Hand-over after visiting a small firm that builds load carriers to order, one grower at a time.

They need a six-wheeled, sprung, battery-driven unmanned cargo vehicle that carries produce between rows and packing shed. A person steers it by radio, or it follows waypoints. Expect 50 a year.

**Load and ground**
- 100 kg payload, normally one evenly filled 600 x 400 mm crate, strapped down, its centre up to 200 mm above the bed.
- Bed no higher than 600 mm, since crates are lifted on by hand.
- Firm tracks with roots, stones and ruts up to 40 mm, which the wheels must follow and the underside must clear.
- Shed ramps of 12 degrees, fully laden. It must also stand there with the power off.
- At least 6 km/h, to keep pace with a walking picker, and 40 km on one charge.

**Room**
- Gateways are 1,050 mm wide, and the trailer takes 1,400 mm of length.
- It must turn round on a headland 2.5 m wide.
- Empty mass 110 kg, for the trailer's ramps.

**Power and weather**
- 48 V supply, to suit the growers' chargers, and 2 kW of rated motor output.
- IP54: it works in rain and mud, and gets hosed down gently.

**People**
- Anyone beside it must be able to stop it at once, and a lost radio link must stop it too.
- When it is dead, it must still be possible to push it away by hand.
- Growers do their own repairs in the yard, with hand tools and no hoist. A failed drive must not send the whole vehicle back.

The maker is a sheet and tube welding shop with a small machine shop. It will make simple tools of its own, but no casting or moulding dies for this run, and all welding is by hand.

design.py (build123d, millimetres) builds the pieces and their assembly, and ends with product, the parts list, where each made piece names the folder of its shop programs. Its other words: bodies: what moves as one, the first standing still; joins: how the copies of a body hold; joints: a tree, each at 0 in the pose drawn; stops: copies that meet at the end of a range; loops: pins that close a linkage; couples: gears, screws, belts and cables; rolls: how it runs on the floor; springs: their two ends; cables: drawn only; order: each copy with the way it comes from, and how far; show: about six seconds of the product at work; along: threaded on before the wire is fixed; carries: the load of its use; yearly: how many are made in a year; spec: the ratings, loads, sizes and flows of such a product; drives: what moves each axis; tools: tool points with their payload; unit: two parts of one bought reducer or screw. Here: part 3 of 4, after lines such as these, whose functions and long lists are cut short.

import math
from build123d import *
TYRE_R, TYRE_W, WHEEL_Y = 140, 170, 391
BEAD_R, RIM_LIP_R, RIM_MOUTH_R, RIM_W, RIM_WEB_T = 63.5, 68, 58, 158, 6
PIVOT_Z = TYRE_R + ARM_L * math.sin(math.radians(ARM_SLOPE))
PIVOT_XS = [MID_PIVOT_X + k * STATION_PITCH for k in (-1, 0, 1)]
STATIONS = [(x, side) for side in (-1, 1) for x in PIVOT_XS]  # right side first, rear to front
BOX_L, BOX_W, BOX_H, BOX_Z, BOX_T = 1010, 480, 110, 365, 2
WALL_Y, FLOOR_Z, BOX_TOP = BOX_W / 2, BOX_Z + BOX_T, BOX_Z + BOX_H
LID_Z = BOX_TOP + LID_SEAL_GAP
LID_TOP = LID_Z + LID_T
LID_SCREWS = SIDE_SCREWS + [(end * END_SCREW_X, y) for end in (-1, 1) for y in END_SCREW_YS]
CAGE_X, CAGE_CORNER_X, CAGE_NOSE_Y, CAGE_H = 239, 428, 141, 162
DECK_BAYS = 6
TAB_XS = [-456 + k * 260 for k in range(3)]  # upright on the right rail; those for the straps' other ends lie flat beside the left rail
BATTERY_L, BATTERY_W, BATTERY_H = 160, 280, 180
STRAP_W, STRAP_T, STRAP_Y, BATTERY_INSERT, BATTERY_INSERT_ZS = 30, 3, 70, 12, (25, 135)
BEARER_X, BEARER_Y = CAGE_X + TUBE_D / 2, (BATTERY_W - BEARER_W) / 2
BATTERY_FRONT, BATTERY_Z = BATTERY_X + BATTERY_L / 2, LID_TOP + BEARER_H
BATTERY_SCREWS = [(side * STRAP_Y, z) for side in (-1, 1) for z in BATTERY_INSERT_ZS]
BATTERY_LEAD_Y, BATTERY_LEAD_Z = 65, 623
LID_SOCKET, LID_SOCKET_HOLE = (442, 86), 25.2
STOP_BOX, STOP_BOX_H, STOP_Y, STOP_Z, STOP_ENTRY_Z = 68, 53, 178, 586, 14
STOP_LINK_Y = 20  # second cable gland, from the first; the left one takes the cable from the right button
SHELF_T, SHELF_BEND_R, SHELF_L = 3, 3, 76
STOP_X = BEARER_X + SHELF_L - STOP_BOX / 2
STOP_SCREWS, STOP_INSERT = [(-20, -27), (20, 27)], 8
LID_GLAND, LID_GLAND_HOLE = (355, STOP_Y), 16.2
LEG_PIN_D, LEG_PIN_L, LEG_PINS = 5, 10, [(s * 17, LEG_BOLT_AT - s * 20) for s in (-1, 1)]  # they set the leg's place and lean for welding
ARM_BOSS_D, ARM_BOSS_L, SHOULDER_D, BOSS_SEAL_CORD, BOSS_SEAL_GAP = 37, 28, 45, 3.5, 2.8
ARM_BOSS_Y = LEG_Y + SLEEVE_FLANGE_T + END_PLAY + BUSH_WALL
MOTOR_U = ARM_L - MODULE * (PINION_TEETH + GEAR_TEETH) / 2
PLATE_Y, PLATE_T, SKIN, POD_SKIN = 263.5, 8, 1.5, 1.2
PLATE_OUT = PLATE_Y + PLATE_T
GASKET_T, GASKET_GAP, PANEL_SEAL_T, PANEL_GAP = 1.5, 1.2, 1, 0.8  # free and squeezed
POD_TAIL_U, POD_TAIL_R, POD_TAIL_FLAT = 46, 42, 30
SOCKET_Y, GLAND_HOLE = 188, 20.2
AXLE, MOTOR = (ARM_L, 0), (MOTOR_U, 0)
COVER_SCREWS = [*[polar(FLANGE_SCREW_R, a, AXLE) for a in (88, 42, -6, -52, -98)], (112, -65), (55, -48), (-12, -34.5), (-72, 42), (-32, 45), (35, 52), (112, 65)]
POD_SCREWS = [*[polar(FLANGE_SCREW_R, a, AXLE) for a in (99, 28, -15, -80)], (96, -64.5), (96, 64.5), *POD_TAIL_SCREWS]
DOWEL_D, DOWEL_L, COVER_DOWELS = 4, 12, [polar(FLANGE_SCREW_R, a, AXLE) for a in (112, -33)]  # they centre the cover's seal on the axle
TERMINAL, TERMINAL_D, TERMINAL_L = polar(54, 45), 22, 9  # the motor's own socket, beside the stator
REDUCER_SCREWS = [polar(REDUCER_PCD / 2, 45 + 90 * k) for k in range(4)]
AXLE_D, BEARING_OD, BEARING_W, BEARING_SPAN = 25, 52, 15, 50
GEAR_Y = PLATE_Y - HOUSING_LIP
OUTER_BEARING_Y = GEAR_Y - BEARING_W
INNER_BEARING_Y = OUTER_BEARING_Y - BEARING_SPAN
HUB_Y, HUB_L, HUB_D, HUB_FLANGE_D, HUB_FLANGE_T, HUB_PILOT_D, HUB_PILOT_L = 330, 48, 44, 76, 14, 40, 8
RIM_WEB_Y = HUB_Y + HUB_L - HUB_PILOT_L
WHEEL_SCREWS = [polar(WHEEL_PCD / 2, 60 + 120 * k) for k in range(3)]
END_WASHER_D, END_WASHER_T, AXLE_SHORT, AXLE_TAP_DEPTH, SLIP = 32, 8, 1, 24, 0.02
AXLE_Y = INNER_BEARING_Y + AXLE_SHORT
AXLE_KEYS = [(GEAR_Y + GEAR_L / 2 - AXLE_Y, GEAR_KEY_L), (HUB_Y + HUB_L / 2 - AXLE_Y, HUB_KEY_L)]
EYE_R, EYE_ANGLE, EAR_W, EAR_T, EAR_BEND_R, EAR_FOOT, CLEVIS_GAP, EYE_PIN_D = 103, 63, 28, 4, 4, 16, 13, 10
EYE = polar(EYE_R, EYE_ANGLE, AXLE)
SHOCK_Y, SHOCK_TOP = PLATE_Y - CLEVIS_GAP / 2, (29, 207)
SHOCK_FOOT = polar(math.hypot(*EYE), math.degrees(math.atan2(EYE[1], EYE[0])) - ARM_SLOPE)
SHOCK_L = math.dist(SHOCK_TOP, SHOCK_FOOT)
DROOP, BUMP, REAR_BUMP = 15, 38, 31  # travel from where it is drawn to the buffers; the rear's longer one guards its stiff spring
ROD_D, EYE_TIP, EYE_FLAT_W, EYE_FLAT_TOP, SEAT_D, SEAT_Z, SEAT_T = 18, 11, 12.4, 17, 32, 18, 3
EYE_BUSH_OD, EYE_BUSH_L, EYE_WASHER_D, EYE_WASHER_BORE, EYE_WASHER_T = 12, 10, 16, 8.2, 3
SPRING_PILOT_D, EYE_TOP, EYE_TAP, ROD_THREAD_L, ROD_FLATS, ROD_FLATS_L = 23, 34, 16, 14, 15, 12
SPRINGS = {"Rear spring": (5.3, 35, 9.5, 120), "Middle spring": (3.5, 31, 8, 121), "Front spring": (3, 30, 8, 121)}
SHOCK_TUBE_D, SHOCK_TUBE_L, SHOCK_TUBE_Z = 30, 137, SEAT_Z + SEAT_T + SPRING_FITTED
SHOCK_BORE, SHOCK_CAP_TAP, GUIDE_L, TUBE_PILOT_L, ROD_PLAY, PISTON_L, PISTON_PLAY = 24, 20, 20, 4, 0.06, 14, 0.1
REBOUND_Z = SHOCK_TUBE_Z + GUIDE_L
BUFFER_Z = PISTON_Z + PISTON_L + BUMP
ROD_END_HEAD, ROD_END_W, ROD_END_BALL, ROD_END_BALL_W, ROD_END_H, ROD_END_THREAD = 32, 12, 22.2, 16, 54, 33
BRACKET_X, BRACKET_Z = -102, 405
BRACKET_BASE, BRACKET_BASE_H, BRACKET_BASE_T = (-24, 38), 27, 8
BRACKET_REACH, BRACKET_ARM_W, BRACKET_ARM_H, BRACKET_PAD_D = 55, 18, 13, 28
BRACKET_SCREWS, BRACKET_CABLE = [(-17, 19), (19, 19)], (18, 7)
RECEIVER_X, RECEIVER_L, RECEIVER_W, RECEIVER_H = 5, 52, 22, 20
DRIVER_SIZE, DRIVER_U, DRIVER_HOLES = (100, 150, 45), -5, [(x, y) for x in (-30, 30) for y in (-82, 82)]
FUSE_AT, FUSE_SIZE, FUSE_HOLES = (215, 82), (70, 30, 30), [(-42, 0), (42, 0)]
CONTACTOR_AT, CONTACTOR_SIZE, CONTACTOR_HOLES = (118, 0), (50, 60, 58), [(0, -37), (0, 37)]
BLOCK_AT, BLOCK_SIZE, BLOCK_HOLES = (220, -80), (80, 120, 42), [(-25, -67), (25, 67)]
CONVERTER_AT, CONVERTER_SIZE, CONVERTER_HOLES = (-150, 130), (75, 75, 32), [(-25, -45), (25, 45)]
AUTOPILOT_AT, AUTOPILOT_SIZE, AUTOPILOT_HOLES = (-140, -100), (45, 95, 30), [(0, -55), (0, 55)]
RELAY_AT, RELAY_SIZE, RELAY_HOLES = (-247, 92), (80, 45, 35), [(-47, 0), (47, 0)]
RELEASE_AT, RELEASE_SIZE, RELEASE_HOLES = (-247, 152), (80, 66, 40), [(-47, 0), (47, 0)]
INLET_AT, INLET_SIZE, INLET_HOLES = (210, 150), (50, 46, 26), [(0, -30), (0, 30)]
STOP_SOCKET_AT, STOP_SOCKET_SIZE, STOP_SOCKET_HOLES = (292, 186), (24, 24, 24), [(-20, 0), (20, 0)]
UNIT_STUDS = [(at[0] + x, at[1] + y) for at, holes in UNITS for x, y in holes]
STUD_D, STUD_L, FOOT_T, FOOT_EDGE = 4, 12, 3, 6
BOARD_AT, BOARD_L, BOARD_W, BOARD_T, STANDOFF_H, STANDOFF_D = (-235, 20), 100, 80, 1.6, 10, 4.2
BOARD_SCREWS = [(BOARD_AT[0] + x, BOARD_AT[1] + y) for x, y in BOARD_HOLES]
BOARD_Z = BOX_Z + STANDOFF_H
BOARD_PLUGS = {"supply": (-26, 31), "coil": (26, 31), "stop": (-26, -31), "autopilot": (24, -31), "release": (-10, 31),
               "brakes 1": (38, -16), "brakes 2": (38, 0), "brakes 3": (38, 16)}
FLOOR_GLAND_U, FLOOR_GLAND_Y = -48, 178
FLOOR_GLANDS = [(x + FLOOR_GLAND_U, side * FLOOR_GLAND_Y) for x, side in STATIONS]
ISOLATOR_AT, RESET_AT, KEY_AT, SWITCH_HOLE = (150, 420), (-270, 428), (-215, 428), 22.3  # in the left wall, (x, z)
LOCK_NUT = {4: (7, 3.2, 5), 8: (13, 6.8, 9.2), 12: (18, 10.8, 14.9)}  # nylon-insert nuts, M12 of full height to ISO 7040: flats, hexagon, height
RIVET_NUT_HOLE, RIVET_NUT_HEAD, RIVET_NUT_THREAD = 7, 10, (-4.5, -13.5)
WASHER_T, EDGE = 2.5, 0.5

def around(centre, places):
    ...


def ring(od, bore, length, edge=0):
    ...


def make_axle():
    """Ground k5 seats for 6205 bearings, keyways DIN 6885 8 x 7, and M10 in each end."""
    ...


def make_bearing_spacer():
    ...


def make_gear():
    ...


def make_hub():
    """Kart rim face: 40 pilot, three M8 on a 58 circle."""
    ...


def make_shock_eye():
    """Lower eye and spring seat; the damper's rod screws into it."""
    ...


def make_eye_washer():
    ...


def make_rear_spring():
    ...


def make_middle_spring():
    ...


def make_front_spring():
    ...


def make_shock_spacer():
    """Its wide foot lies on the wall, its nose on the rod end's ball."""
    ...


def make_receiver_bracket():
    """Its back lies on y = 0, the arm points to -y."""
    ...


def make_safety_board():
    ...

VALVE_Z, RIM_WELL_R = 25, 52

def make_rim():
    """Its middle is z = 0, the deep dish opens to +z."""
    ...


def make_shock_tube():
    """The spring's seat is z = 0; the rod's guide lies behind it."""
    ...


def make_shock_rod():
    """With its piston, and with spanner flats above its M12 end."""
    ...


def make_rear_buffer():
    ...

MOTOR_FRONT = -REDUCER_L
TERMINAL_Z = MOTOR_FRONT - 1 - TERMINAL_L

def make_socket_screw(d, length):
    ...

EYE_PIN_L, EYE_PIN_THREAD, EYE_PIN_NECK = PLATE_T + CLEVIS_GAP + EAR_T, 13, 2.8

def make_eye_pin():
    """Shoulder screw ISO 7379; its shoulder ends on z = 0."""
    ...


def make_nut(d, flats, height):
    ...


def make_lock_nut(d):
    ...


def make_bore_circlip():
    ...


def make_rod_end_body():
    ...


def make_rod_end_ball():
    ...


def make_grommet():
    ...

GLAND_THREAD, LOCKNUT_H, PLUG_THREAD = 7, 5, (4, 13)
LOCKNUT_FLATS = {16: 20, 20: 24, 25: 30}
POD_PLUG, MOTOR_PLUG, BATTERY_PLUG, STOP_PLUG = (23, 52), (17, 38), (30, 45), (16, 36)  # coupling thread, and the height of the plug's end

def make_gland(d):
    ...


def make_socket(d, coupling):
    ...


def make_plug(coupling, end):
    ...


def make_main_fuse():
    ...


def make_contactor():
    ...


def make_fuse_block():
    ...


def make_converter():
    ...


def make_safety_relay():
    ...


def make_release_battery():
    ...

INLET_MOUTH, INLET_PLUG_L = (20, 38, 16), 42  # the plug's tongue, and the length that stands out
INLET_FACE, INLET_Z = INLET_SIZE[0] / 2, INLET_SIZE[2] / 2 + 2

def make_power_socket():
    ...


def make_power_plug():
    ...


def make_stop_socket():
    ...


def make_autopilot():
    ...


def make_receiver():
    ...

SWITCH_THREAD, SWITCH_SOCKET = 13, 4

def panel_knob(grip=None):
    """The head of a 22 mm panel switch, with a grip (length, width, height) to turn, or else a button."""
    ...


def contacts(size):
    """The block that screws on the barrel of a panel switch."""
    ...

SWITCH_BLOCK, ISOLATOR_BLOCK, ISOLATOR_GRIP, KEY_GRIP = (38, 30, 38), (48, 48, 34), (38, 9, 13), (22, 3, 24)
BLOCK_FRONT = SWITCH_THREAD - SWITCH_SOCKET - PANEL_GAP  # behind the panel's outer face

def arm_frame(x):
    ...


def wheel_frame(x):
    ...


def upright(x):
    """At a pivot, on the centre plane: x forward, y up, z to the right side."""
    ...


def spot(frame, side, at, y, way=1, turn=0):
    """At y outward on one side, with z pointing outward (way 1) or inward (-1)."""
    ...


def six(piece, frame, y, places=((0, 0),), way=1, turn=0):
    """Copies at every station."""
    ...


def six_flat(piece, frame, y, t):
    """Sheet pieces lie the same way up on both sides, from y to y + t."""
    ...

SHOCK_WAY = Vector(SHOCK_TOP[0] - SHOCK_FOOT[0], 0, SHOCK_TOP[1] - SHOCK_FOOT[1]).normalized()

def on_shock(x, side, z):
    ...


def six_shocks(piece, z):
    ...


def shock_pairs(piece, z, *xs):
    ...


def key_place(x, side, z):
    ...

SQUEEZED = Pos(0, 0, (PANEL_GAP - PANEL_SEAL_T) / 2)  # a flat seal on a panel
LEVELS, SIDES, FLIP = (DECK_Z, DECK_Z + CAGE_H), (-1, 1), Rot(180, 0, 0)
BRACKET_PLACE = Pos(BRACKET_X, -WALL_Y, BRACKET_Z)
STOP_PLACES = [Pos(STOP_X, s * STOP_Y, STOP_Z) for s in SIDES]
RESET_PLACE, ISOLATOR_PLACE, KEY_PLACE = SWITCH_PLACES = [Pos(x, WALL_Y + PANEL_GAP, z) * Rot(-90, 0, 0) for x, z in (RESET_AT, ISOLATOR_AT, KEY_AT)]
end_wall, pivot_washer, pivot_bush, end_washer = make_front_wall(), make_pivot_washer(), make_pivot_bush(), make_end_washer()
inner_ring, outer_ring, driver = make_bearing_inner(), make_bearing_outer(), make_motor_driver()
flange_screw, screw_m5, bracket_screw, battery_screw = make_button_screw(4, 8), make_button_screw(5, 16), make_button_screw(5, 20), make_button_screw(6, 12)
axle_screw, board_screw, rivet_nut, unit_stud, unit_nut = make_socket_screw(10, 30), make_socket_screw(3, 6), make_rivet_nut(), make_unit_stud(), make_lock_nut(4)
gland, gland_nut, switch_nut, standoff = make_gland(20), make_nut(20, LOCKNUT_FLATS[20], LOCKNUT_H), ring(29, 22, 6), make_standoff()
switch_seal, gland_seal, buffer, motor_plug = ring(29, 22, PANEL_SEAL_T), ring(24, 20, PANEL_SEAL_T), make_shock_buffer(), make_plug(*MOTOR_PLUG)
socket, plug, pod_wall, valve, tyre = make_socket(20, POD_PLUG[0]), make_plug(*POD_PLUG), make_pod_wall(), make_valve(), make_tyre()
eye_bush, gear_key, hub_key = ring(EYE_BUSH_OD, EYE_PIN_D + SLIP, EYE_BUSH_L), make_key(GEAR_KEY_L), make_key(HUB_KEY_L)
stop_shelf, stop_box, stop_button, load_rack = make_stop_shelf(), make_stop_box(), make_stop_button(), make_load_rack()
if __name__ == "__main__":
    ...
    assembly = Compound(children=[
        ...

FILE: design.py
        *six(outer_ring, wheel_frame, INNER_BEARING_Y),  # Bearing outer ring
        *six(inner_ring, wheel_frame, OUTER_BEARING_Y),  # Bearing inner ring
        *six(inner_ring, wheel_frame, INNER_BEARING_Y),  # Bearing inner ring
        *six(make_bore_circlip(), wheel_frame, OUTER_BEARING_Y, way=-1),  # Bearing circlip
        *six(make_bearing_spacer(), wheel_frame, INNER_BEARING_Y + BEARING_W),  # Bearing spacer
        *six(make_axle(), wheel_frame, AXLE_Y),  # Axle
        *[key_place(*station, AXLE_KEYS[0][0]) * gear_key for station in STATIONS],  # Gear key
        *[key_place(*station, AXLE_KEYS[1][0]) * hub_key for station in STATIONS],  # Hub key
        *six(make_gear(), wheel_frame, GEAR_Y),  # Gear
        *six(make_hub(), wheel_frame, HUB_Y),  # Hub
        *six(end_washer, wheel_frame, HUB_Y + HUB_L),  # End washer
        *six(end_washer, wheel_frame, INNER_BEARING_Y, way=-1),  # End washer
        *six(axle_screw, wheel_frame, HUB_Y + HUB_L + END_WASHER_T),  # Axle screw
        *six(axle_screw, wheel_frame, INNER_BEARING_Y - END_WASHER_T, way=-1),  # Axle screw
        *six(make_rim(), wheel_frame, WHEEL_Y),  # Rim
        *six_flat(tyre, wheel_frame, WHEEL_Y, 0),  # Tyre
        *[spot(wheel_frame(x), side, (RIM_WELL_R, 0), WHEEL_Y + VALVE_Z) * Rot(0, -90, 0) * valve for x, side in STATIONS],  # Valve
        *six(make_socket_screw(8, 20), wheel_frame, RIM_WEB_Y + RIM_WEB_T, WHEEL_SCREWS),  # Wheel screw
        *six_shocks(make_shock_eye(), 0),  # Shock eye
        *six(eye_bush, arm_frame, SHOCK_Y - EYE_BUSH_L / 2, [EYE]),  # Eye bush
        *six(make_eye_pin(), arm_frame, PLATE_OUT - EYE_PIN_L, [EYE]),  # Eye pin
        *six(make_eye_washer(), arm_frame, PLATE_OUT - EYE_PIN_L, [EYE], -1),  # Eye washer
        *six(make_lock_nut(8), arm_frame, PLATE_OUT - EYE_PIN_L - EYE_WASHER_T, [EYE], -1, EYE_ANGLE + 30),  # Eye nut
        *shock_pairs(make_rear_spring(), SEAT_Z + SEAT_T, PIVOT_XS[0]),  # Rear spring
        *shock_pairs(make_middle_spring(), SEAT_Z + SEAT_T, PIVOT_XS[1]),  # Middle spring
        *shock_pairs(make_front_spring(), SEAT_Z + SEAT_T, PIVOT_XS[2]),  # Front spring
        *six_shocks(make_shock_rod(), 0),  # Shock rod
        *six_shocks(make_shock_tube(), SHOCK_TUBE_Z),  # Shock tube
        *shock_pairs(buffer, BUFFER_Z, *PIVOT_XS[1:]),  # Shock buffer
        *shock_pairs(make_rear_buffer(), BUFFER_Z - BUMP + REAR_BUMP, PIVOT_XS[0]),  # Rear buffer
        *six_shocks(buffer, REBOUND_Z),  # Rebound buffer
        *six_shocks(make_nut(12, 18, 6), SHOCK_TUBE_Z + SHOCK_TUBE_L),  # Jam nut
        *six_shocks(make_rod_end_body(), SHOCK_L),  # Rod end body
        *six_shocks(make_rod_end_ball(), SHOCK_L),  # Rod end ball
        *six(make_shock_spacer(), upright, WALL_Y, [SHOCK_TOP]),  # Shock spacer
        *six(ring(24, 13, WASHER_T), upright, SHOCK_Y + ROD_END_BALL_W / 2, [SHOCK_TOP]),  # Shock washer
        *six(make_socket_screw(12, 45), upright, SHOCK_Y + ROD_END_BALL_W / 2 + WASHER_T, [SHOCK_TOP]),  # Shock bolt
        *[Pos(x, y, BOX_Z) * FLIP * gland for x, y in FLOOR_GLANDS],  # Gland
        *[Pos(x, y, BOX_Z) * FLIP * SQUEEZED * gland_seal for x, y in FLOOR_GLANDS],  # Gland seal
        *[Pos(x, y, FLOOR_Z) * gland_nut for x, y in FLOOR_GLANDS],  # Gland nut
        Pos(*LID_SOCKET, LID_TOP) * make_socket(25, BATTERY_PLUG[0]),  # Battery socket-1
        Pos(*LID_SOCKET, LID_TOP) * SQUEEZED * ring(32, 25, PANEL_SEAL_T),  # Battery socket seal-1
        Pos(*LID_SOCKET, LID_Z) * FLIP * make_nut(25, LOCKNUT_FLATS[25], LOCKNUT_H),  # Battery socket nut-1
        Pos(*LID_SOCKET, LID_TOP) * make_plug(*BATTERY_PLUG),  # Battery plug-1
        Pos(*LID_GLAND, LID_TOP) * make_gland(16),  # Lid gland-1
        Pos(*LID_GLAND, LID_TOP) * SQUEEZED * ring(19, 16, PANEL_SEAL_T),  # Lid gland seal-1
        Pos(*LID_GLAND, LID_Z) * FLIP * make_nut(16, LOCKNUT_FLATS[16], LOCKNUT_H),  # Lid gland nut-1
        Pos(*INLET_AT, FLOOR_Z) * make_power_socket(),  # Power socket-1
        Pos(*INLET_AT, FLOOR_Z) * make_power_plug(),  # Power plug-1
        Pos(*STOP_SOCKET_AT, FLOOR_Z) * make_stop_socket(),  # Stop socket-1
        Pos(*STOP_SOCKET_AT, FLOOR_Z + STOP_SOCKET_SIZE[2]) * make_plug(*STOP_PLUG),  # Stop plug-1
        *[Pos(x + DRIVER_U, 0, FLOOR_Z) * driver for x in PIVOT_XS],  # Motor driver
        Pos(*FUSE_AT, FLOOR_Z) * make_main_fuse(),  # Main fuse-1
        Pos(*CONTACTOR_AT, FLOOR_Z) * make_contactor(),  # Contactor-1
        Pos(*BLOCK_AT, FLOOR_Z) * make_fuse_block(),  # Fuse block-1
        Pos(*CONVERTER_AT, FLOOR_Z) * make_converter(),  # Converter-1
        Pos(*AUTOPILOT_AT, FLOOR_Z) * make_autopilot(),  # Autopilot-1

        Pos(*RELAY_AT, FLOOR_Z) * make_safety_relay(),  # Safety relay-1
        Pos(*RELEASE_AT, FLOOR_Z) * make_release_battery(),  # Release battery-1
        *[Pos(x, y, BOX_Z) * unit_stud for x, y in UNIT_STUDS],  # Unit stud
        *[Pos(x, y, FLOOR_Z + FOOT_T) * unit_nut for x, y in UNIT_STUDS],  # Unit nut
        *[Pos(x, y, BOX_Z) * standoff for x, y in BOARD_SCREWS],  # Standoff
        Pos(*BOARD_AT, BOARD_Z) * make_safety_board(),  # Safety board-1
        *[Pos(x, y, BOARD_Z + BOARD_T) * board_screw for x, y in BOARD_SCREWS],  # Board screw
        *[place * stop_box for place in STOP_PLACES],  # Stop contacts
        *[place * Pos(0, 0, STOP_BOX_H) * stop_button for place in STOP_PLACES],  # Stop button
        *[place * Pos(x, y, -SHELF_T) * FLIP * flange_screw for place in STOP_PLACES for x, y in STOP_SCREWS],  # Stop screw
        RESET_PLACE * panel_knob(),  # Reset button-1
        RESET_PLACE * contacts(SWITCH_BLOCK),  # Reset contacts-1
        KEY_PLACE * panel_knob(KEY_GRIP),  # Release key-1
        KEY_PLACE * contacts(SWITCH_BLOCK),  # Release contacts-1
        ISOLATOR_PLACE * panel_knob(ISOLATOR_GRIP),  # Isolator knob-1
        ISOLATOR_PLACE * contacts(ISOLATOR_BLOCK),  # Isolator contacts-1
        *[place * Pos(0, 0, -PANEL_GAP) * SQUEEZED * switch_seal for place in SWITCH_PLACES],  # Switch seal
        *[place * Pos(0, 0, -PANEL_GAP - BOX_T) * FLIP * switch_nut for place in SWITCH_PLACES],  # Switch nut
        BRACKET_PLACE * Rot(90, 0, 0) * Pos(*BRACKET_CABLE) * make_grommet(),  # Grommet-1
        BRACKET_PLACE * make_receiver_bracket(),  # Receiver bracket-1
        *[BRACKET_PLACE * Pos(x, -BRACKET_BASE_T, z) * Rot(90, 0, 0) * bracket_screw for x, z in BRACKET_SCREWS],  # Bracket screw
        *[BRACKET_PLACE * Pos(x, 0, z) * Rot(90, 0, 0) * rivet_nut for x, z in BRACKET_SCREWS],  # Bracket nut
        BRACKET_PLACE * Pos(0, -BRACKET_REACH, BRACKET_ARM_H) * make_receiver(),  # Receiver-1
        BRACKET_PLACE * Pos(0, -BRACKET_REACH, 0) * FLIP * bracket_screw,  # Receiver screw-1
    ])

# ---------------------------------------------------------------- the product

GREY, BLACK, ZINC = "#d9dbd5 paint", "blackened steel", "zinc steel"
MILD, S355, DC01 = "mild steel S235", "structural steel S355", "steel DC01"
WHEEL = "kart wheel, rain tyre 11 x 6.00-5 on a 5 inch aluminium rim, tubeless"
GEAR_MOTOR = "flat brushless motor 48 V 330 W 4000 rpm with Hall sensors, thermistor, M17 socket, planetary reducer 10:1 and 24 V spring brake 1.5 N m"
DAMPER = "sealed oil damper 500 N s/m, tube 30, chromed rod 18 with wiper, stroke 53 between bump and rebound buffers or 46 with the long one, M12 ends"
ROD_END = "rod end M12, male, right-hand, bore 12, 19 kN"
CONNECTOR = "keyed M23 hybrid connector, 3 x 30 A and 8 x 2 A, IP67"
BATTERY_CONNECTOR = "polarised two-pole battery connector, M30 coupling, 120 A, touch-proof, IP67"
POWER_CONNECTOR = "polarised two-pole power connector, 120 A, for 16 mm2"
STOP_CONNECTOR = "keyed six-pole connector, M16 coupling, 5 A"
RIVET_NUT = "sealed closed-end rivet nut M5 with spacer head 10 x 2, for 2 mm sheet"
STOP = "emergency stop station 68 x 68, latching 40 mm mushroom, 3 NC, 24 V 6 A, IP65, with two cable glands and a plug for one"
RESET = "push button 24 V 3 A, momentary, 1 NO, IP65, 22 mm panel hole"
RELEASE = "key switch 24 V 6 A, 2 positions, spring return, 1 NO + 1 NC, IP65, 22 mm panel hole"
ISOLATOR = "battery isolator switch 60 V 120 A, 22 mm panel hole"


def made(names, material, finish):
    return {name: {"folder": name.lower().replace(" ", "_"), "material": material, "finish": finish} for name in names.split(", ")}


def bought(name, finish=None, material=None, grams=None, threads=None):
    return {key: value for key, value in dict(bought=name, finish=finish, material=material, grams=grams, threads=threads).items() if value}


def thread(male, d, pitch, z0, z1, places=((0, 0),)):
    return [{"male": male, "d": d, "pitch": pitch, "from": [x, y, z0], "to": [x, y, z1]} for x, y in places]


def panel_thread(d):
    return thread(True, d, 1.5, 0, -GLAND_THREAD)


def locknut(d, grams):
    return bought(f"gland locknut M{d} x 1.5", "black plastic", "pa6", grams, thread(False, d, 1.5, 0, LOCKNUT_H))


def coupling(male, plug):
    return thread(male, plug[0], 1, *PLUG_THREAD)


BARREL_THREAD = thread(True, 22, 1.5, 0, -SWITCH_THREAD)
BLOCK_THREAD = thread(False, 22, 1.5, SWITCH_SOCKET - SWITCH_THREAD, -SWITCH_THREAD)
PIECES = {
    **made("Box channel, Front wall, Lid, Deck pad, Pod wall, Pod end, Right pod flange, Left pod flange, Cover wall, Cover face, Cover flange", DC01, GREY),
    "Rear wall": made("Front wall", DC01, GREY)["Front wall"],
    **made("Cross member, Side rail, Cage rail, Corner rail, Nose rail, Rear rail, Deck bar, Battery bearer, Battery bar, Battery strap", MILD, GREY),
    **made("Rear post, Side post, Nose post, Seal collar, Stop shelf, Load stop", MILD, GREY),
    **made("Doubler, Leg sleeve, Shock sleeve, Leg face, Leg back, Leg rim, Leg bolt boss, Leg pivot boss, Lashing tab, Load rack", S355, GREY),
    **made("Right arm plate, Left arm plate, Arm boss, Clevis ear", S355, GREY),
    **made("Pivot washer, End washer, Eye washer", S355, ZINC),
    **made("Bearing spacer", MILD, ZINC),
    **made("Shock spacer, Shock eye", "steel C45", ZINC),
    **made("Pivot sleeve", "alloy steel 42CrMo4", "chrome"),
    **made("Axle", "alloy steel 42CrMo4", BLACK),
    **made("Gear, Pinion", "case-hardening steel 16MnCr5", "steel"),
    **made("Bearing housing, Hub", "aluminium 6061-T6", "aluminium"),
    **made(", ".join(SPRINGS), "spring steel", ZINC),
    **made("Cover gasket", "rubber NBR", "black rubber"),
    **made("Pod gasket, Lid seal", "foam", "black rubber"),
    **made("Receiver bracket", "PETG", "white plastic"),
    **made("Safety board", "FR4", "green"),
    "Tyre": bought(WHEEL, "#303136 rubber", "rubber", 1600),
    "Rim": bought(WHEEL, "#141416 paint", "aluminium", 650),
    "Valve": bought(WHEEL, "black rubber", "rubber", 8),
    "Shock tube": bought(DAMPER, "#26262a paint", "aluminium", 160, thread(False, 12, 1.75, SHOCK_TUBE_L, SHOCK_TUBE_L - SHOCK_CAP_TAP)),
    "Shock rod": bought(DAMPER, "chrome", "steel", 320, thread(True, 12, 1.75, EYE_TOP, EYE_TOP - ROD_THREAD_L)),
    "Shock buffer": bought(DAMPER, "black rubber", "rubber", 2),
    "Rear buffer": bought(DAMPER, "black rubber", "rubber", 3),
    "Rebound buffer": bought(DAMPER, "black rubber", "rubber", 2),
    "Reducer": bought(GEAR_MOTOR, "steel", "steel", 380, thread(False, 5, 0.8, 0, -9, REDUCER_SCREWS)),
    "Reducer output": bought(GEAR_MOTOR, "steel", "steel", 220),
    "Motor stator": bought(GEAR_MOTOR, "black paint", "laminated steel and copper in an aluminium case", 560,
                           thread(True, MOTOR_PLUG[0], 1, *[TERMINAL_Z - z for z in PLUG_THREAD], [TERMINAL])),
    "Motor rotor": bought(GEAR_MOTOR, "nickel", "steel with neodymium magnets", 290),
    "Motor brake": bought(GEAR_MOTOR, ZINC, "steel", 420),
    "Bearing outer ring": bought("BEARING 6205"),
    "Bearing inner ring": bought("BEARING 6205"),
    "Bearing circlip": bought("bore circlip DIN 472 52 x 2, groove 55 x 2.15", BLACK, "spring steel", 8.8),
    "Pinion circlip": bought("shaft circlip DIN 471 14 x 1, groove 13.4 x 1.1", BLACK, "spring steel", 0.7),
    "Gear key": bought("parallel key DIN6885 A 8 x 7 x 20, steel C45", "bright steel", "steel C45", 8),
    "Hub key": bought("parallel key DIN6885 A 8 x 7 x 32, steel C45", "bright steel", "steel C45", 13),
    "Shaft seal": bought("rotary shaft seal 35 x 47 x 7, type AS, nbr", "black rubber", "rubber", 13),
    "Boss seal": bought("ORING 37x3.5"),
    "Cover dowel": bought("ISO2338 4x12"),
    "Leg pin": bought("slotted spring pin ISO 8752 5 x 10, heavy duty", BLACK, "spring steel", 1),
    "Pivot bush": bought("flanged composite bush 25 x 28 x 11.5, flange 35", ZINC, "mild steel strip with sintered bronze and PTFE lining", 15),
    "Eye bush": bought("wrapped composite bush 10 x 12 x 10", ZINC, "mild steel strip with sintered bronze and PTFE lining", 2.6),
    "Eye pin": bought("shoulder screw 10 x 25, M8, ISO 7379, 12.9", BLACK, "alloy steel", 29, thread(True, 8, 1.25, -EYE_PIN_NECK, -EYE_PIN_THREAD)),
    "Rod end body": bought(ROD_END, ZINC, ZINC, 59, thread(True, 12, 1.75, -ROD_END_H, ROD_END_THREAD - ROD_END_H)),
    "Rod end ball": bought(ROD_END, "chrome", "bearing steel", 26),
    "Leg bolt": bought("ISO4017 M20x45", "#1b1b1d paint"),
    "Pivot bolt": bought("ISO4762 M12x80", BLACK, "alloy steel, class 10.9"),
    "Shock bolt": bought("ISO4762 M12x45", BLACK),
    "Shock washer": bought("ISO7089 M12"),
    "Pivot nut": bought("full-height nylon-insert nut ISO 7040 M12, class 10", BLACK, "steel", 17, thread(False, 12, 1.75, 0, LOCK_NUT[12][1])),
    "Jam nut": bought("ISO4035 M12"),
    "Eye nut": bought("ISO7040 M8"),
    "Axle screw": bought("ISO4762 M10x30", BLACK, "alloy steel, class 10.9"),
    "Wheel screw": bought("ISO4762 M8x20", ZINC),
    "Battery screw": bought("ISO7380 M6x12"),
    "Board screw": bought("ISO4762 M3x6"),
    "Reducer screw": bought("ISO7380 M5x12"),
    "Housing screw": bought("ISO7380 M5x16"),
    "Lid screw": bought("ISO7380 M5x16", BLACK),
    "Receiver screw": bought("ISO7380 M5x20", "stainless steel"),  # A2, as it lies under the compass
    "Cover screw": bought("ISO7380 M4x8", ZINC),
    "Pod screw": bought("ISO7380 M4x8", ZINC),
    "Stop screw": bought("ISO7380 M4x8", ZINC),
    "Load stop screw": bought("ISO7380 M6x12", ZINC),
    "Bracket screw": bought("ISO7380 M5x20", BLACK),
    **{name: {**bought(RIVET_NUT, ZINC, ZINC, 3.5, thread(False, 5, 0.8, *RIVET_NUT_THREAD)), "set": True} for name in ("Lid nut", "Bracket nut")},
    "Unit stud": bought("STUD M4x12"),
    "Unit nut": bought("ISO10511 M4"),
    "Standoff": bought("closed-end press-in standoff M3, 10 long, for a 4.2 hole", ZINC, ZINC, 0.9, thread(False, 3, 0.5, STANDOFF_H, STANDOFF_H - 6)),
    "Hole plug": bought("hole plug 10 mm, flat head 13, panel 0.8 to 3.2", "black plastic", "pa66", 0.5),
    "Grommet": bought("EPDM cable grommet, bore 3.6, for a 6.4 hole in 2 mm sheet", "black rubber", "rubber", 0.3),
    "Gland": bought("sealed nylon gland M20 x 1.5 for cable of 7 to 13 mm", "black plastic", "pa6", 10, panel_thread(20)),
    "Lid gland": bought("sealed nylon gland M16 x 1.5 for cable of 4.5 to 8 mm", "black plastic", "pa6", 6.5, panel_thread(16)),
    "Gland nut": locknut(20, 2),
    "Socket nut": locknut(20, 2),
    "Lid gland nut": locknut(16, 1.5),
    "Battery socket nut": locknut(25, 3),
    "Gland seal": bought("flat NBR panel seal 20 x 24 x 1", "black rubber", "rubber", 0.2),
    "Socket seal": bought("flat NBR panel seal 20 x 24 x 1", "black rubber", "rubber", 0.2),
    "Lid gland seal": bought("flat NBR panel seal 16 x 19 x 1", "black rubber", "rubber", 0.1),
    "Battery socket seal": bought("flat NBR panel seal 25 x 32 x 1", "black rubber", "rubber", 0.4),
    "Pod socket": bought(CONNECTOR + ", panel socket", "black plastic", "pa6", 22, panel_thread(20) + coupling(True, POD_PLUG)),
    "Pod plug": bought(CONNECTOR + ", cable plug", "black plastic", "pa6", 40, coupling(False, POD_PLUG)),
    "Motor plug": bought("keyed M17 hybrid connector, 3 x 20 A and 8 x 2 A, cable plug", "black plastic", "pa6", 24, coupling(False, MOTOR_PLUG)),
    "Battery socket": bought(BATTERY_CONNECTOR + ", panel socket", "black plastic", "pa6", 45, panel_thread(25) + coupling(True, BATTERY_PLUG)),
    "Battery plug": bought(BATTERY_CONNECTOR + ", cable plug", "black plastic", "pa6", 70, coupling(False, BATTERY_PLUG)),
    "Power socket": bought(POWER_CONNECTOR + ", fixed half", "grey plastic", "pa6", 70),
    "Power plug": bought(POWER_CONNECTOR + ", cable half", "grey plastic", "pa6", 65),
    "Stop socket": bought(STOP_CONNECTOR + ", socket in a flanged case", "black plastic", "pa6", 20,
                          thread(True, STOP_PLUG[0], 1, *[STOP_SOCKET_SIZE[2] + z for z in PLUG_THREAD])),
    "Stop plug": bought(STOP_CONNECTOR + ", cable plug", "black plastic", "pa6", 18, coupling(False, STOP_PLUG)),
    "Battery": bought("lithium-ion battery 48 V 40 Ah, 60 A and 120 A peak, in a sealed IP65 case, with fuse, protection board, thermistor and keyed charge socket",
                      "#222127 plastic", "ABS case", 10500,
                      [{"male": False, "d": 6, "pitch": 1, "from": [-BATTERY_L / 2, y, z], "to": [BATTERY_INSERT - BATTERY_L / 2, y, z]} for y, z in BATTERY_SCREWS]),
    "Motor driver": bought("dual brushless motor driver 48 V 2 x 25 A, Hall and thermistor inputs, CAN", "black paint", "aluminium", 550),
    "Main fuse": bought("covered fuse holder with bolt-down fuse 58 V 80 A", "black plastic", "pa6", 60),
    "Contactor": bought("DC contactor 48 V 120 A with precharge circuit, coil 24 V 5 W", "black plastic", "pa6", 320),
    "Fuse block": bought("fused distribution block 58 V, with minus bar, three 40 A ways on one bar and a 5 A way of its own", "black plastic", "pa6", 260),
    "Converter": bought("DC-DC converter 48 V to 24 V 120 W", "aluminium", "aluminium", 290),
    "Autopilot": bought("autopilot 5 V 2.5 W with inertial sensor and CAN", "orange plastic", "ABS", 80),
    "Receiver": bought("radio and satellite receiver 5 V 1 W with compass and built-in aerials, IP65", "#1c1c1e plastic", "ABS", 35, thread(False, 5, 0.8, 0, 10)),
    "Safety relay": bought("safety relay 24 V 2 W, two channels, monitored reset, one instant contact and two of 6 A that open 0.5 s later, plug-in terminals",
                           "yellow plastic", "pa6", 190),
    "Release battery": bought("lithium-ion standby battery 24 V 2.5 Ah, 5 A, in a flanged case, with charger, fuse, protection board and thermistor", "blue plastic", "ABS case", 400),
    "Stop button": bought(STOP, "red plastic", "pa6", 28, BARREL_THREAD),
    "Stop contacts": bought(STOP, "yellow plastic", "ABS", 130,
                            thread(False, 22, 1.5, STOP_BOX_H, STOP_BOX_H - SWITCH_THREAD) + thread(False, 4, 0.7, 0, STOP_INSERT, STOP_SCREWS)),
    "Reset button": bought(RESET, "blue plastic", "pa6", 16, BARREL_THREAD),
    "Reset contacts": bought(RESET, "grey plastic", "pa6", 20, BLOCK_THREAD),
    "Release key": bought(RELEASE, "black plastic", "pa6", 40, BARREL_THREAD),
    "Release contacts": bought(RELEASE, "grey plastic", "pa6", 28, BLOCK_THREAD),
    "Isolator knob": bought(ISOLATOR, "red plastic", "pa6", 30, BARREL_THREAD),
    "Isolator contacts": bought(ISOLATOR, "black plastic", "pa6", 110, BLOCK_THREAD),
    "Switch seal": bought("flat NBR panel seal 22 x 29 x 1", "black rubber", "rubber", 0.2),
    "Switch nut": bought("panel switch ring nut M22 x 1.5", "grey plastic", "pa6", 4, thread(False, 22, 1.5, 0, 6)),
}

NUMBERED = [(k, x, side) for k, (x, side) in enumerate(STATIONS, 1)]
PER_STATION = {"Cover screw": len(COVER_SCREWS), "Pod screw": len(POD_SCREWS), "Reducer screw": 4, "Housing screw": 4, "Wheel screw": len(WHEEL_SCREWS),
               "Cover dowel": len(COVER_DOWELS), "Leg pin": len(LEG_PINS)}
TWICE = ["Pivot washer", "Pivot bush", "Bearing outer ring", "Bearing inner ring", "End washer", "Axle screw"]


def copies(names, *numbers):
    return [f"{name}-{n}" for name in names.split(", ") for n in numbers]


def first(name, count):
    return copies(name, *range(1, count + 1))


def of_station(names, k):
    """All the copies of these pieces that station k has."""
    found = []
    for name in names.split(", "):
        n = PER_STATION.get(name, 1)
        found += copies(name, k, k + 6) if name in TWICE else copies(name, *range(n * (k - 1) + 1, n * k + 1))
    return found


def handed(name, k):
    return f"Right {name}-{k}" if k <= 3 else f"Left {name}-{k - 3}"


def plate_of(k):
    return handed("arm plate", k)


def flange_of(k):
    return handed("pod flange", k)


def spring_of(k):
    return f"{list(SPRINGS)[(k - 1) % 3]}-{(k + 2) // 3}"


def buffers_of(k):
    """The rebound buffer of station k, and its bump buffer."""
    axle, n = (k - 1) % 3, (k + 2) // 3
    return [f"Rebound buffer-{k}", f"Shock buffer-{2 * (axle - 1) + n}" if axle else f"Rear buffer-{n}"]


def joined(how, one, others):
    return [[other, one, how] for other in others]


def on_arm(x, side, at, y):
    return list((arm_frame(x) * Pos(*at, -side * y)).position)


def along_shock(x, side, z):
    return list(on_shock(x, side, z).position)


def shock_angles(travel):
    """How far arm and shock have turned when the shock is so much shorter."""
    top, foot = math.hypot(*SHOCK_TOP), math.hypot(*SHOCK_FOOT)

    def corner(a, b, opposite):
        return math.degrees(math.acos((a * a + b * b - opposite * opposite) / (2 * a * b)))

    return corner(top, foot, SHOCK_L) - corner(top, foot, SHOCK_L - travel), corner(top, SHOCK_L - travel, foot) - corner(top, SHOCK_L, foot)


def ranges(k):
    """From buffer to buffer, by joint."""
    travel = [-DROOP, BUMP if (k - 1) % 3 else REAR_BUMP]
    arm, swing = zip(*map(shock_angles, travel))
    return {"shock": travel, "arm": list(arm), "shock swing": list(swing)}


def station_bodies(k):
    return {
        f"arm {k}": [plate_of(k), flange_of(k)] + of_station(
            "Arm boss, Boss seal, Clevis ear, Pivot bush, Cover gasket, Cover flange, Cover wall, Cover face, Seal collar, Shaft seal, Cover screw, Cover dowel, "
            "Pod gasket, Pod wall, Pod end, Pod screw, Pod socket, Socket seal, Socket nut, Pod plug, Reducer, Motor stator, Motor brake, Reducer screw, "
            "Bearing housing, Housing screw, Bearing outer ring, Bearing circlip, Motor plug, Eye pin, Eye washer, Eye nut", k),
        f"wheel {k}": of_station("Axle, Gear, Gear key, Hub key, Bearing inner ring, Bearing spacer, Hub, End washer, Axle screw, Rim, Tyre, Valve, Wheel screw", k),
        f"pinion {k}": of_station("Reducer output, Pinion, Pinion circlip", k),
        f"rotor {k}": of_station("Motor rotor", k),
        f"shock tube {k}": of_station("Shock tube, Jam nut, Rod end body", k) + buffers_of(k),
        f"shock rod {k}": of_station("Shock rod, Shock eye, Eye bush", k) + [spring_of(k)],
    }


def station_joints(k, x, side):
    def hinge(name, on, moves, at, **more):
        return {"name": f"{name} {k}", "type": "hinge", "on": on, "moves": f"{moves} {k}", "at": at, "axis": [0, 1, 0], **more}

    return [
        hinge("arm", "frame", "arm", on_arm(x, side, (0, 0), ARM_BOSS_Y + ARM_BOSS_L / 2), axis=[0, -1, 0], range=ranges(k)["arm"], holds_by="load"),
        hinge("wheel", f"arm {k}", "wheel", on_arm(x, side, AXLE, OUTER_BEARING_Y)),
        hinge("pinion", f"arm {k}", "pinion", on_arm(x, side, MOTOR, PLATE_Y)),
        hinge("rotor", f"arm {k}", "rotor", on_arm(x, side, MOTOR, PLATE_Y + MOTOR_FRONT)),
        hinge("shock swing", "frame", "shock tube", along_shock(x, side, SHOCK_L), axis=[0, -1, 0], range=ranges(k)["shock swing"]),
        {"name": f"shock {k}", "type": "slide", "on": f"shock tube {k}", "moves": f"shock rod {k}", "at": along_shock(x, side, SHOCK_TUBE_Z),
         "axis": list(SHOCK_WAY), "range": ranges(k)["shock"]},
    ]


def station_joins(k):
    bosses = of_station("Leg rim, Leg bolt boss, Leg pivot boss", k)
    return [
        *joined("weld", "Box channel-1", copies("Doubler, Leg sleeve, Shock sleeve, Leg back", k)),
        *joined("press", f"Doubler-{k}", of_station("Leg pin", k)),
        *joined("weld", f"Doubler-{k}", copies("Cross member", (k - 1) % 3 + 1) + copies("Leg sleeve, Shock sleeve", k)),
        *[join for face in copies("Leg back, Leg face", k) for join in joined("weld", face, bosses)],
        *joined("press", f"Leg pivot boss-{k}", copies("Pivot sleeve", k)),
        *joined("weld", plate_of(k), copies("Arm boss, Clevis ear", k)),
        *joined("press", plate_of(k), of_station("Cover dowel", k)),
        *joined("press", f"Arm boss-{k}", of_station("Pivot bush", k)),
        *joined("weld", f"Pod wall-{k}", [flange_of(k), f"Pod end-{k}"]),
        *joined("weld", f"Cover wall-{k}", copies("Cover flange, Cover face", k)),
        *joined("weld", f"Cover face-{k}", copies("Seal collar", k)),
        *joined("press", f"Seal collar-{k}", copies("Shaft seal", k)),
        *joined("press", f"Bearing housing-{k}", copies("Bearing outer ring", k)),
        *joined("press", f"Axle-{k}", of_station("Bearing inner ring", k)),
        *joined("snap", f"Bearing housing-{k}", copies("Bearing circlip", k)),
        *joined("snap", f"Reducer output-{k}", copies("Pinion circlip", k)),
        *joined("press", f"Shock eye-{k}", copies("Eye bush", k)),
        *joined("press", f"Shock tube-{k}", buffers_of(k)),
    ]


def deck_joins(n):
    """The welds of the right half (n = 1) or the left (2)."""
    rear_post, side_post, nose_post = copies("Rear post, Side post, Nose post", n)
    return [
        *joined("weld", "Lid-1", copies("Side rail, Corner rail", n)),
        *joined("weld", f"Side rail-{n}", ["Rear rail-1", f"Corner rail-{n}", "Battery bar-1", rear_post, side_post, *first("Deck bar", DECK_BAYS)]),
        *joined("weld", f"Side rail-{n}", first("Lashing tab", n * len(TAB_XS))[-len(TAB_XS):]),
        *joined("weld", f"Load rack-{n}", first("Deck bar", DECK_BAYS - 1)),
        *joined("weld", f"Corner rail-{n}", ["Nose rail-1", side_post, nose_post]),
        *joined("weld", f"Cage rail-{n}", ["Rear rail-2", f"Corner rail-{n + 2}", rear_post, side_post]),
        *joined("weld", f"Corner rail-{n + 2}", ["Nose rail-2", side_post, nose_post]),
        *joined("weld", f"Battery bearer-{n}", ["Lid-1", "Battery bar-1", f"Deck bar-{DECK_BAYS}"]),
        *joined("weld", f"Battery strap-{n}", ["Rear rail-2", f"Deck bar-{DECK_BAYS}"]),
    ]


# ---------------------------------------------------------------- order of assembly

ABOVE, BELOW, FRONT, REAR, LEFT, RIGHT = (0, 0, 1), (0, 0, -1), (1, 0, 0), (-1, 0, 0), (0, 1, 0), (0, -1, 0)


def put(what, way=None, travel=0):
    return {"put": what, "from": list(way), "travel": travel} if way else {"put": what}


def put_along(what, *path):
    return {"put": what, "path": [list(move) for move in path]}


def group(name, *steps):
    return {"group": name, "steps": list(steps)}


def leg_steps(k, side):
    out = (0, side, 0)
    return [
        group(f"leg {k}", put(copies("Leg back", k)), put(copies("Leg rim", k), out, 30), put(copies("Leg face", k), out, 30),
              put(copies("Leg bolt boss, Leg pivot boss", k), out, 30)),
        put([f"@leg {k}"], out, 40),
    ]


def arm_steps(k, x, side):
    out, inward, key_way = (0, side, 0), (0, -side, 0), wheel_frame(x).x_axis.direction
    return [
        group(f"housing {k}", put(copies("Bearing housing", k)), put(copies("Bearing outer ring, Bearing inner ring", k), inward, 80),
              put(copies("Bearing circlip", k), inward, 70)),
        group(f"axle {k}", put(copies("Axle", k)), put(copies("Gear key", k), key_way, 20), put(copies("Gear", k), inward, 100)),
        group(f"cover {k}", put(copies("Cover flange", k)), put(copies("Cover wall", k), out, 20), put(copies("Cover face", k), out, 20),
              put(copies("Seal collar", k), out, 20), put(copies("Shaft seal", k), out, 20)),
        group(f"pod {k}", put([flange_of(k)]), put(copies("Pod wall", k), inward, 20), put(copies("Pod end", k), inward, 20),
              put(copies("Socket seal", k), -arm_frame(x).x_axis.direction, 30), put(copies("Pod socket", k), -arm_frame(x).x_axis.direction, 30),
              put_along(copies("Socket nut", k), arm_frame(x).x_axis.direction * 30, (0, side * 110, 0))),
        group(f"swing arm {k}",
              put([plate_of(k)]), put(copies("Arm boss", k), out, 30), put(copies("Clevis ear", k), inward, 30),
              put(copies("Pivot bush", k), out, 20), put(copies("Pivot bush", k + 6), inward, 30), put(of_station("Cover dowel", k), out, 30),
              put([f"@housing {k}"], inward, 30), put(of_station("Housing screw", k), out, 40),
              put(copies("Reducer, Reducer output, Motor stator, Motor rotor, Motor brake", k), inward, 100), put(of_station("Reducer screw", k), out, 40),
              put(copies("Pinion", k), out, 30), put(copies("Pinion circlip", k), out, 20),
              # the axle is pressed into the outer bearing against a tube under its inner ring, and then guides the spacer and the inner bearing
              put([f"@axle {k}"], out, 110), put(copies("Bearing spacer", k), inward, 70), put(copies("Bearing outer ring, Bearing inner ring", k + 6), inward, 30),
              put(copies("End washer", k + 6), inward, 40), put(copies("Axle screw", k + 6), inward, 50),
              # the gears get 40 g of lithium grease for their life
              put(copies("Boss seal, Cover gasket", k), out, 130), put([f"@cover {k}"], out, 130), put(of_station("Cover screw", k), out, 130),
              # the motor's plug hangs on the pod's leads, which are long enough to plug it in with the pod lying beside the arm
              put(copies("Pod gasket", k), inward, 110), put(copies("Motor plug", k), inward, 70), put([f"@pod {k}"], inward, 110), put(of_station("Pod screw", k), inward, 120),
              put(copies("Hub key", k), key_way, 120), put(copies("Hub", k), out, 60), put(copies("End washer", k), out, 20), put(copies("Axle screw", k), out, 40)),
        put(copies("Leg bolt, Pivot sleeve", k), out, 70),
        put_along([f"@swing arm {k}"], (0, side * 35, 0), (40, 0, 0), (0, side * 220, 0)),
        put(copies("Pivot washer", k), out, 110), put(copies("Pivot bolt", k), out, 190),
        put_along(copies("Pivot washer", k + 6), (0, -side * 25, 0), (0, 0, -120)), put_along(copies("Pivot nut", k), (0, -side * 22, 0), (0, 0, -120)),
        put_along(copies("Pod plug", k), arm_frame(x).x_axis.direction * -20, (0, 0, -130)),
    ]


def shock_steps(k, side):
    out, inward = (0, side, 0), (0, -side, 0)
    return [
        group(f"eye {k}", put(copies("Shock eye", k)), put(copies("Eye bush", k), out, 30)),
        group(f"rod end {k}", put(copies("Rod end body, Rod end ball", k)), put(copies("Jam nut", k), -SHOCK_WAY, 40)),
        # a compressor holds the spring back from the rod's flats while the eye is tightened
        group(f"shock {k}", put(copies("Shock tube, Shock rod", k) + buffers_of(k)), put([spring_of(k)], -SHOCK_WAY, 120),
              put([f"@eye {k}"], -SHOCK_WAY, 30), put([f"@rod end {k}"], SHOCK_WAY, 30)),
        put_along([f"@shock {k}"], (45, 0, 40), (0, side * 160, 0)),
        put(copies("Eye pin", k), out, 170), *[put_along([ring], (0, -side * 20, 0), (45, 0, 40)) for ring in copies("Eye washer, Eye nut", k)],
        put(copies("Shock spacer", k), ABOVE, 90), put(copies("Shock washer", k), out, 140), put(copies("Shock bolt", k), out, 190),
        put(copies("Tyre, Rim, Valve", k), out, 110), put(of_station("Wheel screw", k), out, 130),
    ]


def on_lid(name, where):
    return copies(name, *[n for n, (x, y) in enumerate(LID_SCREWS, 1) if where(x, y)])


def under_shelf(x, y):
    return BEARER_X < x < BEARER_X + SHELF_L


def on_side(names, side):
    return copies(names, *[k for k, _, s in NUMBERED if s == side])


STUDS = first("Unit stud", len(UNIT_STUDS)) + first("Standoff", 4)
BOX_STEPS = [
    put(["Box channel-1"]), put(STUDS, BELOW, 20),
    # each cross member is welded all round to its two doublers on the bench, and slides in from an open end
    *[group(f"cross frame {n}", put(copies("Cross member", n)), put(copies("Doubler", n), RIGHT, 20), put(copies("Doubler", n + 3), LEFT, 20)) for n in (1, 2, 3)],
    put(["@cross frame 2"], REAR, 620), put(["@cross frame 1"], REAR, 220), put(["@cross frame 3"], FRONT, 220),
    *[put([pin for k, _, s in NUMBERED if s == side for pin in of_station("Leg pin", k)], (0, side, 0), 20) for side in SIDES],
    # the sleeves are sealed by their weld on the bare outside of the wall, before the legs go on; a 3 mm fillet over the top half of each ties it to the doubler's back
    *[put(on_side("Leg sleeve, Shock sleeve", side), (0, side, 0), 50) for side in SIDES],
    put(["Front wall-1"], FRONT, 60), put(["Rear wall-1"], REAR, 60),
]
ELECTRIC_STEPS = [
    put(first("Lid nut", len(LID_SCREWS)), ABOVE, 30), put(first("Bracket nut", 2), RIGHT, 70),
    put(first("Gland seal", 6), BELOW, 40), put(first("Gland", 6), BELOW, 40), put(first("Gland nut", 6), ABOVE, 130),
    put([*first("Motor driver", 2), *copies("Main fuse, Contactor, Fuse block, Converter, Autopilot, Safety board, Safety relay, Release battery, Power socket, Stop socket", 1)], ABOVE, 130),
    put_along(["Motor driver-3"], (0, 0, 56), (-20, 0, 0), (0, 0, 70)),
    put(first("Unit nut", len(UNIT_STUDS)) + first("Board screw", 4), ABOVE, 120),
    put(first("Switch seal", 3), LEFT, 70), put(copies("Reset button, Isolator knob, Release key", 1), LEFT, 70),
    put_along(first("Switch nut", 3), (0, -70, 0), (0, 0, 90)), put_along(copies("Reset contacts, Isolator contacts, Release contacts", 1), (0, -40, 0), (0, 0, 90)),
    put(["Hole plug-1", "Grommet-1"], RIGHT, 70),
    put(["Receiver bracket-1"], RIGHT, 70), put(first("Bracket screw", 2), RIGHT, 100),
    put(["Receiver-1"], ABOVE, 70), put(["Receiver screw-1"], BELOW, 50),
]
DECK_STEPS = [
    group("deck",
          put(["Lid-1"]), put(first("Deck pad", len(LID_SCREWS)), BELOW, 20),
          put(["Side rail-1"], ABOVE, 30), put(first("Deck bar", DECK_BAYS), LEFT, 500), put(first("Battery bearer", 2), FRONT, 280),
          put(["Battery bar-1"], ABOVE, 40), put(["Side rail-2"], LEFT, 40), put(["Rear rail-1"], REAR, 40),
          put(first("Corner rail", 2), ABOVE, 40), put(["Nose rail-1"], ABOVE, 40),
          put([*copies("Rear post, Side post, Nose post", 1, 2), *first("Lashing tab", 2 * len(TAB_XS)), *first("Load rack", 2)], ABOVE, 40),
          put([*first("Cage rail", 2), "Nose rail-2"], ABOVE, 40), put([*copies("Corner rail", 3, 4), "Rear rail-2"], ABOVE, 40),
          put(first("Battery strap", 2) + first("Stop shelf", 2), ABOVE, 190),
          put(copies("Battery socket seal, Lid gland seal", 1), ABOVE, 210), put(copies("Battery socket, Lid gland", 1), ABOVE, 210),
          put(copies("Battery socket nut, Lid gland nut", 1), BELOW, 20),
          put(copies("Stop contacts, Stop button", 1, 2), ABOVE, 100), put(first("Stop screw", 2 * len(STOP_SCREWS)), BELOW, 30),
          put(["Load stop-1"], ABOVE, 100), put(first("Load stop screw", 2), ABOVE, 30)),
    # both plugs hang on the deck's leads, and are mated in the open while the deck lies on the box 400 mm behind its place
    put(["Lid seal-1"], ABOVE, 20), put_along(["Power plug-1"], (25, 0, 0), (0, 0, 120)), put(["Stop plug-1"], ABOVE, 110),
    put_along(["@deck"], (0, 0, 30), (-400, 0, 0)),
    put(on_lid("Lid screw", lambda x, y: not under_shelf(x, y)), ABOVE, 220),     *[put_along(on_lid("Lid screw", lambda x, y: under_shelf(x, y) and s * y > 0), (0, 0, 45), (0, s * 70, 0)) for s in SIDES],
    put(["Battery-1"], ABOVE, 190), put(first("Battery screw", len(BATTERY_SCREWS)), REAR, 50), put(["Battery plug-1"], ABOVE, 210),
]

# ---------------------------------------------------------------- cables

RED, DARK = "#d2392b rubber", "black rubber"


def bends(body, d, *corners):
    """Points along straight runs from corner to corner, with a bend of a little over three diameters at each."""
    points = [Vector(*corner) for corner in corners]
    ways = [(b - a).normalized() for a, b in zip(points, points[1:])]
    through = [(points[0], ways[0])]
    for corner, before, after in zip(points[1:], ways, ways[1:]):
        lead = 3.2 * d * math.tan(math.radians(before.get_angle(after)) / 2)
        through += [(corner - before * lead, before), (corner + after * lead, after)]
    return [[body, list(point), list(way)] for point, way in through + [(points[-1], ways[-1])]]


def lead(d, finish, *corners, body="frame", start=()):
    return {"d": d, "finish": finish, "through": [*start, *bends(body, d, *corners)]}


def over(z, start, *rest):
    """Corners of a lead that rises from one terminal, runs level at z and drops on another."""
    return [start, *[(p[0], p[1], z) for p in (start, *rest)], rest[-1]]


def pair(d, corners):
    """Plus and minus side by side."""
    return [lead(d, RED, *corners), lead(d, DARK, *[(x - d - 1, y - d - 1, z) for x, y, z in corners])]


def top(at, size, x, y):
    return (at[0] + x, at[1] + y, FLOOR_Z + size[2])


def on_driver(n, x, y):
    return top((PIVOT_XS[n - 1] + DRIVER_U, 0), DRIVER_SIZE, x, y)


def on_board(plug):
    return (BOARD_AT[0] + BOARD_PLUGS[plug][0], BOARD_AT[1] + BOARD_PLUGS[plug][1], BOARD_Z + BOARD_T)


def station_cables(k, x, side):
    """The wheel's cable, and the leads from the pod's socket to the motor's plug, which lie in a loop round the axle's end."""
    gland_x, gland_y = FLOOR_GLANDS[k - 1]
    plug = on_arm(x, side, (POD_TAIL_U - POD_PLUG[1], 0), SOCKET_Y)
    corners = [plug, on_arm(x, side, (-123, 0), SOCKET_Y), (gland_x, gland_y, PIVOT_Z + 112), *over(450, (gland_x, gland_y), on_driver((k - 1) % 3 + 1, FLOOR_GLAND_U - DRIVER_U, side * 62))[1:]]
    cable = lead(11, DARK, *corners)
    cable["through"][0][0] = f"arm {k}"
    cable["through"][5:5] = [["frame", [gland_x, gland_y, FLOOR_Z + GLAND_THREAD], list(ABOVE)]]
    tail, (plug_u, plug_v), plug_y = POD_TAIL_U + GLAND_THREAD, around(MOTOR, [TERMINAL])[0], PLATE_Y + TERMINAL_Z - MOTOR_PLUG[1]

    def in_pod(d, finish, step):
        near, far = SOCKET_Y + step, plug_y - 15 + step
        way = [(tail, -2.5, near), (tail + 10, -2.5, near), (68, -32, near), (MOTOR_U, -46, near), (190, -54, far), (232, -25, far), (232, 25, far), (190, 54, far),
               (plug_u - step, plug_v, far), (plug_u - step, plug_v, plug_y)]
        return lead(d, finish, *[on_arm(x, side, (u, -side * v), y) for u, v, y in way], body=f"arm {k}")

    return [cable, in_pod(3.5, RED, 0), in_pod(2, DARK, 3), in_pod(2, DARK, -3)]  # then the phases (a flat cable of three cores), the sensors, the brake


ISOLATOR_BACK = WALL_Y - BLOCK_FRONT - ISOLATOR_BLOCK[2]
RECEIVER_TAIL = (BRACKET_X + RECEIVER_X - RECEIVER_L / 2, -WALL_Y - BRACKET_REACH, BRACKET_Z + BRACKET_ARM_H + RECEIVER_H / 2)
RECEIVER_HOLE = (BRACKET_X + BRACKET_CABLE[0], -WALL_Y - BRACKET_BASE_T, BRACKET_Z + BRACKET_CABLE[1])
RECEIVER_LOOP = [["frame", list(RECEIVER_TAIL), list(REAR)], ["frame", [-140, -293, 410], list(BELOW)], ["frame", [-112, -285, 388], [1, 0.3, 0]]]

BUS_Z = FLOOR_Z + 7  # the CAN cable passes over the units' feet and under the cross members
SWITCH_BACK = WALL_Y - BLOCK_FRONT - SWITCH_BLOCK[2]
PLUS, MINUS = around(LID_SOCKET, [(0, -5), (0, 5)])
STOP_ENTRY = (STOP_X + STOP_BOX / 2 + 9, STOP_Y, STOP_Z + STOP_ENTRY_Z)


STOP_PLUG_END = (*STOP_SOCKET_AT, FLOOR_Z + STOP_SOCKET_SIZE[2] + STOP_PLUG[1])
SERVICE_X, SERVICE_Y = 494, -150  # the turn of the service loops, in which the lid's leads lie; they let it be lifted off and set down before they are unplugged


def lid_lead(finish, pole, y, level):
    """From the lid's socket to the power plug, 800 long."""
    end, y, z = INLET_AT[0] + INLET_FACE + INLET_PLUG_L, INLET_AT[1] + y, FLOOR_Z + INLET_Z
    loop = over(level, (*pole, LID_TOP - GLAND_THREAD), (pole[0], SERVICE_Y), (SERVICE_X, SERVICE_Y), (SERVICE_X, y))[:-1]
    return lead(8, finish, *loop, (end + 30, y, 434), (end + 30, y, z), (end, y, z))


def from_stop_socket(dy, level, end_x, *rest):
    """Out of the socket's back, up, and level along the left wall."""
    x, y, z = STOP_SOCKET_AT[0] - STOP_SOCKET_SIZE[0] / 2, STOP_SOCKET_AT[1] + dy, FLOOR_Z + 18
    return lead(4, DARK, (x, y, z), (x - 25, y, z), (x - 25, y, level), (end_x, y, level), *rest)


def from_switch(at, dx, dz, *rest):
    """From the back of a switch in the left wall, level and then down."""
    return lead(4, DARK, *over(at[1] + dz, (at[0] + dx, SWITCH_BACK), *rest)[1:])


BOX_CABLES = [
    lead(8, RED, (BATTERY_FRONT, -BATTERY_LEAD_Y, BATTERY_LEAD_Z), (PLUS[0], -BATTERY_LEAD_Y, BATTERY_LEAD_Z), (*PLUS, 550), (*PLUS, LID_TOP + BATTERY_PLUG[1])),
    lead(8, DARK, (BATTERY_FRONT, BATTERY_LEAD_Y, BATTERY_LEAD_Z), (MINUS[0], BATTERY_LEAD_Y, BATTERY_LEAD_Z), (*MINUS, 560), (*MINUS, LID_TOP + BATTERY_PLUG[1])),
    lid_lead(RED, PLUS, -9, 444),
    lid_lead(DARK, MINUS, 9, 434),
    lead(8, RED, *over(430, top(INLET_AT, INLET_SIZE, -10, -9), top(FUSE_AT, FUSE_SIZE, 25, 0))),
    lead(8, DARK, *over(444, top(INLET_AT, INLET_SIZE, 12, 9), (275, 70), top(BLOCK_AT, BLOCK_SIZE, 25, 48))),
    lead(8, RED, *over(430, top(FUSE_AT, FUSE_SIZE, -25, 0), (162, 140, 430), (162, ISOLATOR_BACK, 430))[:-1]),
    lead(8, RED, (138, ISOLATOR_BACK, 430), (138, 130, 430), *over(452, (118, 70, 452), top(CONTACTOR_AT, CONTACTOR_SIZE, 0, 15))[1:]),
    lead(8, RED, *over(452, top(CONTACTOR_AT, CONTACTOR_SIZE, 0, -15), top(BLOCK_AT, BLOCK_SIZE, -25, 48))),
    lead(4, RED, *over(440, top(CONTACTOR_AT, CONTACTOR_SIZE, 10, 15), top(BLOCK_AT, BLOCK_SIZE, -33, 34))),
    *pair(5, over(438, top(BLOCK_AT, BLOCK_SIZE, -30, -10), (-250, -90), on_driver(1, 35, -55))),
    *pair(5, over(430, top(BLOCK_AT, BLOCK_SIZE, -30, 15), on_driver(2, 30, -60))),
    *pair(5, over(430, top(BLOCK_AT, BLOCK_SIZE, 25, 15), on_driver(3, -30, -36))),
    *pair(2.5, over(427, top(BLOCK_AT, BLOCK_SIZE, -30, -35), (-110, -115), top(CONVERTER_AT, CONVERTER_SIZE, 25, -29))),
    lead(4, DARK, *over(415, top(CONVERTER_AT, CONVERTER_SIZE, -25, -31), (-261, 99), on_board("supply"))),
    lead(4, DARK, *over(440, on_board("coil"), (60, 51), top(CONTACTOR_AT, CONTACTOR_SIZE, -18, 0))),
    lead(4, DARK, *over(420, top(CONVERTER_AT, CONVERTER_SIZE, -30, -20), top(RELAY_AT, RELAY_SIZE, 32, 2))),
    lead(4, DARK, *over(422, top(CONVERTER_AT, CONVERTER_SIZE, -30, 30), top(RELEASE_AT, RELEASE_SIZE, 32, 20))),
    lead(6, DARK, *[(x, y, STOP_ENTRY[2]) for x, y in (
        (STOP_ENTRY[0], -STOP_Y), (430, -STOP_Y), (484, -CAGE_NOSE_Y), (484, CAGE_NOSE_Y), (430, STOP_Y + STOP_LINK_Y), (STOP_ENTRY[0], STOP_Y + STOP_LINK_Y))]),
    lead(6, DARK, STOP_ENTRY, (*LID_GLAND, STOP_ENTRY[2]), *over(451, LID_GLAND, (LID_GLAND[0], SERVICE_Y), (STOP_PLUG_END[0], SERVICE_Y), STOP_PLUG_END)[1:]),
    from_stop_socket(3, 450, -150, (*RELAY_AT, 450), top(RELAY_AT, RELAY_SIZE, 0, 0)),
    from_stop_socket(8, 442, -120, *[(KEY_AT[0] + SWITCH_BLOCK[0] / 2 + dx, SWITCH_BACK + 10, KEY_AT[1] + 8) for dx in (30, 0)]),
    lead(4, DARK, *over(420, top(RELAY_AT, RELAY_SIZE, -30, -15), on_board("stop"))),
    lead(4, DARK, *over(442, top(RELAY_AT, RELAY_SIZE, 20, -15), (-200, -20), top(AUTOPILOT_AT, AUTOPILOT_SIZE, -14, 38))),
